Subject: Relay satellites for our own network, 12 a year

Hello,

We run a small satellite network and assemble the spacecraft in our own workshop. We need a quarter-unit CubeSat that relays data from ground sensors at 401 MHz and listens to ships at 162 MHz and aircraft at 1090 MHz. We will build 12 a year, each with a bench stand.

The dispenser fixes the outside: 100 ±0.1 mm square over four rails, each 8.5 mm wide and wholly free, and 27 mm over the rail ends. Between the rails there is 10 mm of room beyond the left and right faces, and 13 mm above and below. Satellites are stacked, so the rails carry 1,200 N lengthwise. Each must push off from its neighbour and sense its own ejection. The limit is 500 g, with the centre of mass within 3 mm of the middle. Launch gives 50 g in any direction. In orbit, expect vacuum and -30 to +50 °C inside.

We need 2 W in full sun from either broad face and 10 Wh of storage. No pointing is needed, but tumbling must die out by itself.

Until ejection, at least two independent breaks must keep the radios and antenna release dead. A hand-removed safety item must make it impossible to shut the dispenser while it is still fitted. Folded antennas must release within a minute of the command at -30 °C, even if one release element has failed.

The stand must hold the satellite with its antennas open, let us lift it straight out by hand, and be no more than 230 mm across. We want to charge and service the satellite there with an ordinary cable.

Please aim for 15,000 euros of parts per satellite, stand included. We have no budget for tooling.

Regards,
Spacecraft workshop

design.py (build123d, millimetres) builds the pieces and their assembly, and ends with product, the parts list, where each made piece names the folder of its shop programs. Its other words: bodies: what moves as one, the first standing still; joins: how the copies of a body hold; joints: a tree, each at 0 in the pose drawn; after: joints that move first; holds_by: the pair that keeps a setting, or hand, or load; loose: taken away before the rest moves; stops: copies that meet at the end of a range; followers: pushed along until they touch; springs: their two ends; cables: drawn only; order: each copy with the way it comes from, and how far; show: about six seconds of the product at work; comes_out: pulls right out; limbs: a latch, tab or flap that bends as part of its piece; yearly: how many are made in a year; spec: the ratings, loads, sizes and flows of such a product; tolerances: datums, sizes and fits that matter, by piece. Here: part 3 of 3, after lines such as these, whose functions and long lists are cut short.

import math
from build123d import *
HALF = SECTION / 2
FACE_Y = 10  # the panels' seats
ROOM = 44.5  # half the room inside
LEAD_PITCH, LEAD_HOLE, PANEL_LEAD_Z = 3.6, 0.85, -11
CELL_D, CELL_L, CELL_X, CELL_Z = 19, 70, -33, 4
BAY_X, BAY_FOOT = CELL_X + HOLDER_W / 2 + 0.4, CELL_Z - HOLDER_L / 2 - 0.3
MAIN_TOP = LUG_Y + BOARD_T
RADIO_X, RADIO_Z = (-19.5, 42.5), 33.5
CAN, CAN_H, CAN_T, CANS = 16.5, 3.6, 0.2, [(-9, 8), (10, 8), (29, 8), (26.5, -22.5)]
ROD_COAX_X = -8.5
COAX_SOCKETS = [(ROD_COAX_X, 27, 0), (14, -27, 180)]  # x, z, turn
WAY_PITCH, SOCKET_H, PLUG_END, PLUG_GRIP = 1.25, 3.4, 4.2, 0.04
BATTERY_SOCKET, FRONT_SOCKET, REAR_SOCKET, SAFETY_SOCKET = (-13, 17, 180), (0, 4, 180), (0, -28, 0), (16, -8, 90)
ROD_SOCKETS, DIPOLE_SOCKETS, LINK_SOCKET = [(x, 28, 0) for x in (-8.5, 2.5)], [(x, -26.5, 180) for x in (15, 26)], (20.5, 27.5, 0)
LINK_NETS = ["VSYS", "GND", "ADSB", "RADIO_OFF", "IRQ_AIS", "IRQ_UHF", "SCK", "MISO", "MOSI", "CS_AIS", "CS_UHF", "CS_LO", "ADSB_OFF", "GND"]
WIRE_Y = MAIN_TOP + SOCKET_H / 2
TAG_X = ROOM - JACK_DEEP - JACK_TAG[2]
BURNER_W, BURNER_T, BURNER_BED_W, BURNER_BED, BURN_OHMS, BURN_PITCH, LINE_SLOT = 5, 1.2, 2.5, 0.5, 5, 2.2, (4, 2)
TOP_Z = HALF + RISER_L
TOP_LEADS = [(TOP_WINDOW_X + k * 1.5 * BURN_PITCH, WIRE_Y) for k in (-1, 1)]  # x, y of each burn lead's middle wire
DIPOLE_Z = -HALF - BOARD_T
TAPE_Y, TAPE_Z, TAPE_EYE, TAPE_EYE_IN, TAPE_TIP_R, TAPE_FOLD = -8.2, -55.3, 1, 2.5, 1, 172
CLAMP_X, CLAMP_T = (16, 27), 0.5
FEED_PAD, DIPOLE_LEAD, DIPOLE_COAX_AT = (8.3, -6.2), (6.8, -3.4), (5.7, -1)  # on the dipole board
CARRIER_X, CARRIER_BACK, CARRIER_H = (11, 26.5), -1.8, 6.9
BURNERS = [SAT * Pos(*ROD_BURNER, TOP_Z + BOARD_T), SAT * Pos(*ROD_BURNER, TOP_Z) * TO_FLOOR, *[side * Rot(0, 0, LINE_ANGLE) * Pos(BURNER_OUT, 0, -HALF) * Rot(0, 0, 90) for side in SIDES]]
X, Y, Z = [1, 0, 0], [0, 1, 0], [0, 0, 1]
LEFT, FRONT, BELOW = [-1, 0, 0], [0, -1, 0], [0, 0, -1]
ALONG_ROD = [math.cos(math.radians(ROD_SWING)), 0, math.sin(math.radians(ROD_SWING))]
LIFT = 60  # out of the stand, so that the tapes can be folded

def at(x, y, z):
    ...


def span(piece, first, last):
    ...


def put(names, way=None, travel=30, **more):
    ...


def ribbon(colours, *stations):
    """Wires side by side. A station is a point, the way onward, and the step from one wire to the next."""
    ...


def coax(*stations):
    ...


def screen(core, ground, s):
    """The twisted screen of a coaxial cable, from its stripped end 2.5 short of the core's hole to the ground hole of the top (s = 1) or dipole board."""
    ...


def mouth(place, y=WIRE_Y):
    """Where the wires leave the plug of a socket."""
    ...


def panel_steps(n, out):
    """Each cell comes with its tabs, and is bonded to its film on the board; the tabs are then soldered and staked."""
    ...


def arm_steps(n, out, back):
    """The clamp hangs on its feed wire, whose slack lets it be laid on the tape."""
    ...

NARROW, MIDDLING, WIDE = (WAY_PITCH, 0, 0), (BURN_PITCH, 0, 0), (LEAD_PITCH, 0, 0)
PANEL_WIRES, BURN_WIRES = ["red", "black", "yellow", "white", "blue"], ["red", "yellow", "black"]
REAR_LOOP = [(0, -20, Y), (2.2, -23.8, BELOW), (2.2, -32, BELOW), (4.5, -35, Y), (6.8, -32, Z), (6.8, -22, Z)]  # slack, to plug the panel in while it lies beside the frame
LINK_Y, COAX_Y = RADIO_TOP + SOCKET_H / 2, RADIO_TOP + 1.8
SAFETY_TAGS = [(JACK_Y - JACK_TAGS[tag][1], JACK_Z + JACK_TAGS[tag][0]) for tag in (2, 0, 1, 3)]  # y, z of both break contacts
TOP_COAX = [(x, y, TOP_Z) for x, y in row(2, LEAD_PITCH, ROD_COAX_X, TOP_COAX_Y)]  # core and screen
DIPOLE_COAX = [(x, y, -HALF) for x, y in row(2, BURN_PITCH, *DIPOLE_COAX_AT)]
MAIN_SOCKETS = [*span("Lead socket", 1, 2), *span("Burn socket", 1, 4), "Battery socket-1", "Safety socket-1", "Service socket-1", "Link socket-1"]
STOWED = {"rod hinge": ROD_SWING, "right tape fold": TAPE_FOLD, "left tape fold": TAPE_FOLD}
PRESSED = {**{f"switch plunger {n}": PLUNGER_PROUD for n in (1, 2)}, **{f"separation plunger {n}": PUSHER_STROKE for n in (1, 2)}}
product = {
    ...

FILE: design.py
    # Supply rails
    #   SOLAR   4.8 V 0.5 A   two cells in series on each panel, through its blocking diode and five-wire lead
    #   CHARGE  4.8 V 0.5 A   SOLAR behind a switch that the safety pin's second contact opens, or the service socket's 5 V through a diode; it feeds the charger and BUS
    #   VBAT    3.6 V 2 A     protected battery, eight-wire lead (two plus, two minus, two thermistors, two for the heater)
    #   BUS     3 to 5.5 V    CHARGE through a Schottky diode, or VBAT through a 3 A ideal diode, whichever is higher: the panels feed the loads and the heater whether the charger runs or not
    #   VSYS    3.6 V 2 A     BUS behind three 3 A switches in series, each with a gold contact of its own that carries 1.5 mA: the two deployment switches and the safety pin. Any one cuts all below
    #   +3V0    3.0 V 0.1 A   regulator on the main board: processor, watchdog, memory, gyro, magnetometer, current monitor; the radio board has its own, 3.3 V 0.15 A
    # Loads and sensors
    #   four line heaters of 5 ohm, two to each line, 0.9 A at most apiece, one of each line together and with the battery's heater and the radios off: each has its own processor pin, low-side switch and three-wire lead (plus, thermistor, return).
    #     The processor tries each alone for an instant and skips one that draws no current. It runs a line's first heater until its thermistor reads 100 C (the plate is then at 170 to 210 C), then does the same with the second; the watchdog ends a burn within 3 s if the processor hangs
    #   battery heater 0.5 W: low-side switch, pulsed when VSYS is high. Charger 0.45 A: reads a thermistor of its own, and charges only from 2 to 44 C, with or without the processor
    #   sun, light and temperature sensors of the panels: the processor's analogue inputs, through the panel leads
    #   radios: fourteen-wire link. The command radio and the ship receiver are off until the processor pulls RADIO_OFF low, the aircraft receiver (91 mA) until it pulls ADSB_OFF low
    #   rod amplifier: fed by the first burn lead's plus, switched on with the aircraft receiver through its coaxial cable's core, returns by the screen; one screw joins its ground to the frame
    #   rod: through the pivot pin, the spring contact and the feed block. Dipole: coaxial cable to the balun and the two-band match, and a wire to each root clamp
    "cables": [
        *ribbon(PANEL_WIRES, (mouth(FRONT_SOCKET), BELOW, NARROW), ((0, 1, -6.5), BELOW, NARROW), ((0, MAIN_TOP, PANEL_LEAD_Z), FRONT, WIDE), ((0, -FACE_Y, PANEL_LEAD_Z), FRONT, WIDE)),
        *ribbon(PANEL_WIRES[::-1], (mouth(REAR_SOCKET), Z, NARROW), *[((0, y, z), way, NARROW) for y, z, way in REAR_LOOP], ((0, FACE_Y, PANEL_LEAD_Z), Y, WIDE)),
        *ribbon(["red", "red", "black", "black", "yellow", "white", "orange", "brown"], (mouth(BATTERY_SOCKET), BELOW, NARROW), ((BAY_X, WIRE_Y, CELL_Z), LEFT, (0, 0, -WAY_PITCH)), ((CELL_X + 9.2, WIRE_Y, CELL_Z), LEFT, (0, 0, -WAY_PITCH))),
        *[wire for place, (x, y), slack in zip(ROD_SOCKETS, TOP_LEADS, (-6, 0)) for wire in
          ribbon(BURN_WIRES, (mouth(place), Z, NARROW), ((slack, y, 37.5), Z, NARROW), ((x / 2 - 3, y, ROOM), [-0.6, 0, 1], NARROW), ((x, y, TOP_Z), Z, MIDDLING))],  # with slack
        *ribbon(BURN_WIRES[::-1], (mouth(DIPOLE_SOCKETS[0]), BELOW, NARROW), ((4, 1, -RADIO_Z - 4), [-1, 0, -0.3], (0, WAY_PITCH, 0)),
                *[((-DIPOLE_LEAD[0], -DIPOLE_LEAD[1], z), BELOW, (-BURN_PITCH, 0, 0)) for z in (-ROOM - 1, -HALF)]),
        *ribbon(BURN_WIRES[::-1], (mouth(DIPOLE_SOCKETS[1]), BELOW, NARROW), ((16, WIRE_Y + 0.5, -RADIO_Z - 5), [-1, 0, -0.3], (0, 0, -WAY_PITCH)),
                ((DIPOLE_LEAD[0], WIRE_Y - 0.5, -ROOM - 1), BELOW, MIDDLING), ((*DIPOLE_LEAD, -HALF), BELOW, MIDDLING)),
        *ribbon(["red", "black", *["white"] * (len(LINK_NETS) - 3), "black"], (mouth(LINK_SOCKET), Z, NARROW), ((LINK_SOCKET[0], (WIRE_Y + LINK_Y) / 2, RADIO_Z + 4), Y, NARROW), (mouth(LINK_SOCKET, LINK_Y), BELOW, NARROW)),
        *[{"d": 0.7, "finish": f"{colour} plastic", "through": [["satellite", at(*mouth(SAFETY_SOCKET)[:2], SAFETY_SOCKET[1] + (k - 1.5) * WAY_PITCH), X], ["satellite", at(TAG_X, y, z), X]]}
          for k, (colour, (y, z)) in enumerate(zip(["yellow", "black", "black", "white"], SAFETY_TAGS))],
        coax(((ROD_COAX_X, COAX_Y, COAX_SOCKETS[0][1] + 3), Z), ((ROD_COAX_X, COAX_Y, RADIO_Z), Z), ((*TOP_COAX[0][:2], ROOM), Z), (TOP_COAX[0], Z)),
        coax(((COAX_SOCKETS[1][0], COAX_Y, COAX_SOCKETS[1][1] - 3), BELOW), ((10, COAX_Y - 1.5, -RADIO_Z - 4), [-0.8, -0.3, -0.7]), ((*DIPOLE_COAX[0][:2], -ROOM - 1), BELOW), (DIPOLE_COAX[0], BELOW)),
        screen(*TOP_COAX, 1), screen(*DIPOLE_COAX, -1),
        *[{"d": 0.5, "finish": "black plastic", "through": [["satellite", at(s * FEED_PAD[0], s * FEED_PAD[1], DIPOLE_Z), BELOW], ["satellite", at(s * CARRIER_X[0], s * (TAPE_Y - 0.3), TAPE_Z - 1.5), [s, 0, 0]],
                                                            ["satellite", at(s * (CLAMP_X[0] + 0.5), s * (TAPE_Y - 0.8), TAPE_Z), [s, 0, 0]]]} for s in (1, -1)],
    ],
    # The wires are soldered to the boards, jack and root clamps before these go in; the lines are tied last, on the stowed antennas
    "order": [
        put("Frame-1"),
        put("Attitude magnet-1", X), put("Hysteresis rod-1", FRONT),
        {"group": "main board", "steps": [put("Main board-1"), put(MAIN_SOCKETS, Y, 10),
                                          *[put([f"Deployment switch-{n}", f"Switch lever-{n}", f"Switch terminals-{n}"], Y, 15) for n in (1, 2)]]},
        put("@main board", Y),
        put(span("Plunger spring", 1, 2), Y), put(span("Switch plunger", 1, 2), Y), put("Cross pin-1", X), put("Cross pin-2", LEFT),
        *[put([f"Separation plunger-{n}", f"Separation pin-{n}"], Y) for n in (1, 2)],
        {"group": "battery", "steps": [put("Battery holder-1"), put("Battery-1", Y), put("Battery bed-1", in_place="poured")]},
        put("@battery", Y), put(span("Fixing screw", 5, 8), Y), put("Battery plug-1", path=[[0, 0, -4], [0, 30, 0]]),
        put(["Jack socket-1", "Jack neck-1", "Jack tags-1"], path=[[-5, 0, 0], [0, 30, 0]]), put("Jack nut-1", X), put("Safety plug-1", path=[[4, 0, 0], [0, 30, 0]]),
        put("Right cover-1", X), put(span("Fixing screw", 1, 2), X), put("Left cover-1", LEFT), put(span("Fixing screw", 3, 4), LEFT), put("Side film-1", LEFT),
        {"group": "safety pin", "steps": [put("Safety pin-1"), put("Pull ring-1", in_place="threaded"), put("Streamer-1", in_place="threaded")]}, put("@safety pin", X),
        {"group": "dipole board", "steps": [put("Dipole board-1"), put(span("Heater bed", 3, 4), in_place="poured"), put(span("Line heater", 3, 4), Z, 10)]},
        put("@dipole board", BELOW), *arm_steps(1, FRONT, Y), *arm_steps(2, Y, FRONT), put(span("Tape post", 1, 4), BELOW), put(span("Burn plug", 3, 4), path=[[0, 0, -4], [0, 30, 0]]),
        {"group": "rod", "steps": [put("Antenna rod-1"), put("Rod tip-1", ALONG_ROD), put("Rod holder-1", [-v for v in ALONG_ROD], 15), put("Rod collar-1", ALONG_ROD, 45)]},
        {"group": "hinge", "steps": [put("Hinge bracket-1"), {"group": "spring", "steps": [put("Spring bush-1"), put("Torsion spring-1", FRONT, 10)]}, put("@spring", Z), put("@rod", path=[[1, 0, 1], [0, 0, 30]]), put("Pivot pin-1", FRONT), put("Pin bond-1", in_place="poured")]},
        put("@hinge", Z), put("Rod rest-1", Z), put(span("Short screw", 9, 12), Z),
        {"group": "top board", "steps": [put("Top board-1"), put("Feed block-1", Z, 10), put("Feed contact-1", Y, 10), put(span("Heater bed", 1, 2), in_place="poured"),
                                         put("Line heater-1", Z, 10), put(["Line heater-2", *span("Board riser", 1, 3)], BELOW, 10)]},
        put("@top board", path=[[0, -1, 0], [0, 0, 30]]), put(span("Long screw", 1, 3), Z), put(span("Burn plug", 1, 2), path=[[0, 0, 4], [0, 30, 0]]),
        {"group": "front panel", "steps": panel_steps(1, FRONT)}, put("@front panel", FRONT),
        put(span("Panel screw", 1, 6) + span("Short screw", 1, 4), FRONT), put("Lead plug-1", path=[[0, 0, -4], [0, 30, 0]]), put("Link plug-1", path=[[0, 0, 4], [0, 30, 0]]),
        {"group": "radio board", "steps": [put("Radio board-1"), put(span("Shield can", 1, len(CANS)) + span("Coax socket", 1, 2) + ["Link socket-2"], Y, 10)]},
        put(span("Board spacer", 1, 4), Y), put("@radio board", Y), put(span("Stack screw", 1, 4), Y),
        put("Link plug-2", path=[[0, 0, 4], [0, 30, 0]]), put(span("Coax plug", 1, 2), Y), put("Lead plug-2", path=[[0, 0, 4], [0, 30, 0]]),
        {"group": "rear panel", "steps": panel_steps(2, Y)}, put("@rear panel", Y), put(span("Panel screw", 7, 12) + span("Short screw", 5, 8), Y),
        put(["Right line end-1", "Left line end-1"], in_place="tied"),
        {"group": "right fork", "steps": [put("Stand fork-1"), put(span("Foot insert", 1, 2), BELOW)]},
        {"group": "left fork", "steps": [put("Stand fork-2"), put(span("Foot insert", 3, 4), BELOW)]},
        {"group": "stand", "steps": [put("Stand disc-1"), put("@right fork", Z), put("@left fork", Z), put(span("Foot screw", 1, 4), BELOW)]},
        put("@stand", BELOW, LIFT),
    ],
    "show": [
        {"move": {"lift": LIFT}, "seconds": 1},
        {"move": {**STOWED, **PRESSED}, "seconds": 1.5},
        {"move": {"safety pin": 25}, "seconds": 0.5},
        {"move": dict.fromkeys(PRESSED, 0), "seconds": 0.3},
        {"move": {"right tape fold": 0, "left tape fold": 0}, "seconds": 0.9},
        {"move": {"rod hinge": 0}, "seconds": 0.8},
        {"move": {"lift": 0, "safety pin": 0}, "seconds": 1},
    ],
    # the satellite weighs 452 g; the stand's 400 g are an estimate. The battery's heater only keeps it above freezing, and the charger stops by itself below 45 C; a line heater is hot once, for seconds
    "spec": {"grams": 452 + 400, "volts": 3.6, "watts": 0.5, "hot": {"Battery-1": 45, **dict.fromkeys(span("Line heater", 1, len(BURNERS)), 210)}},
}
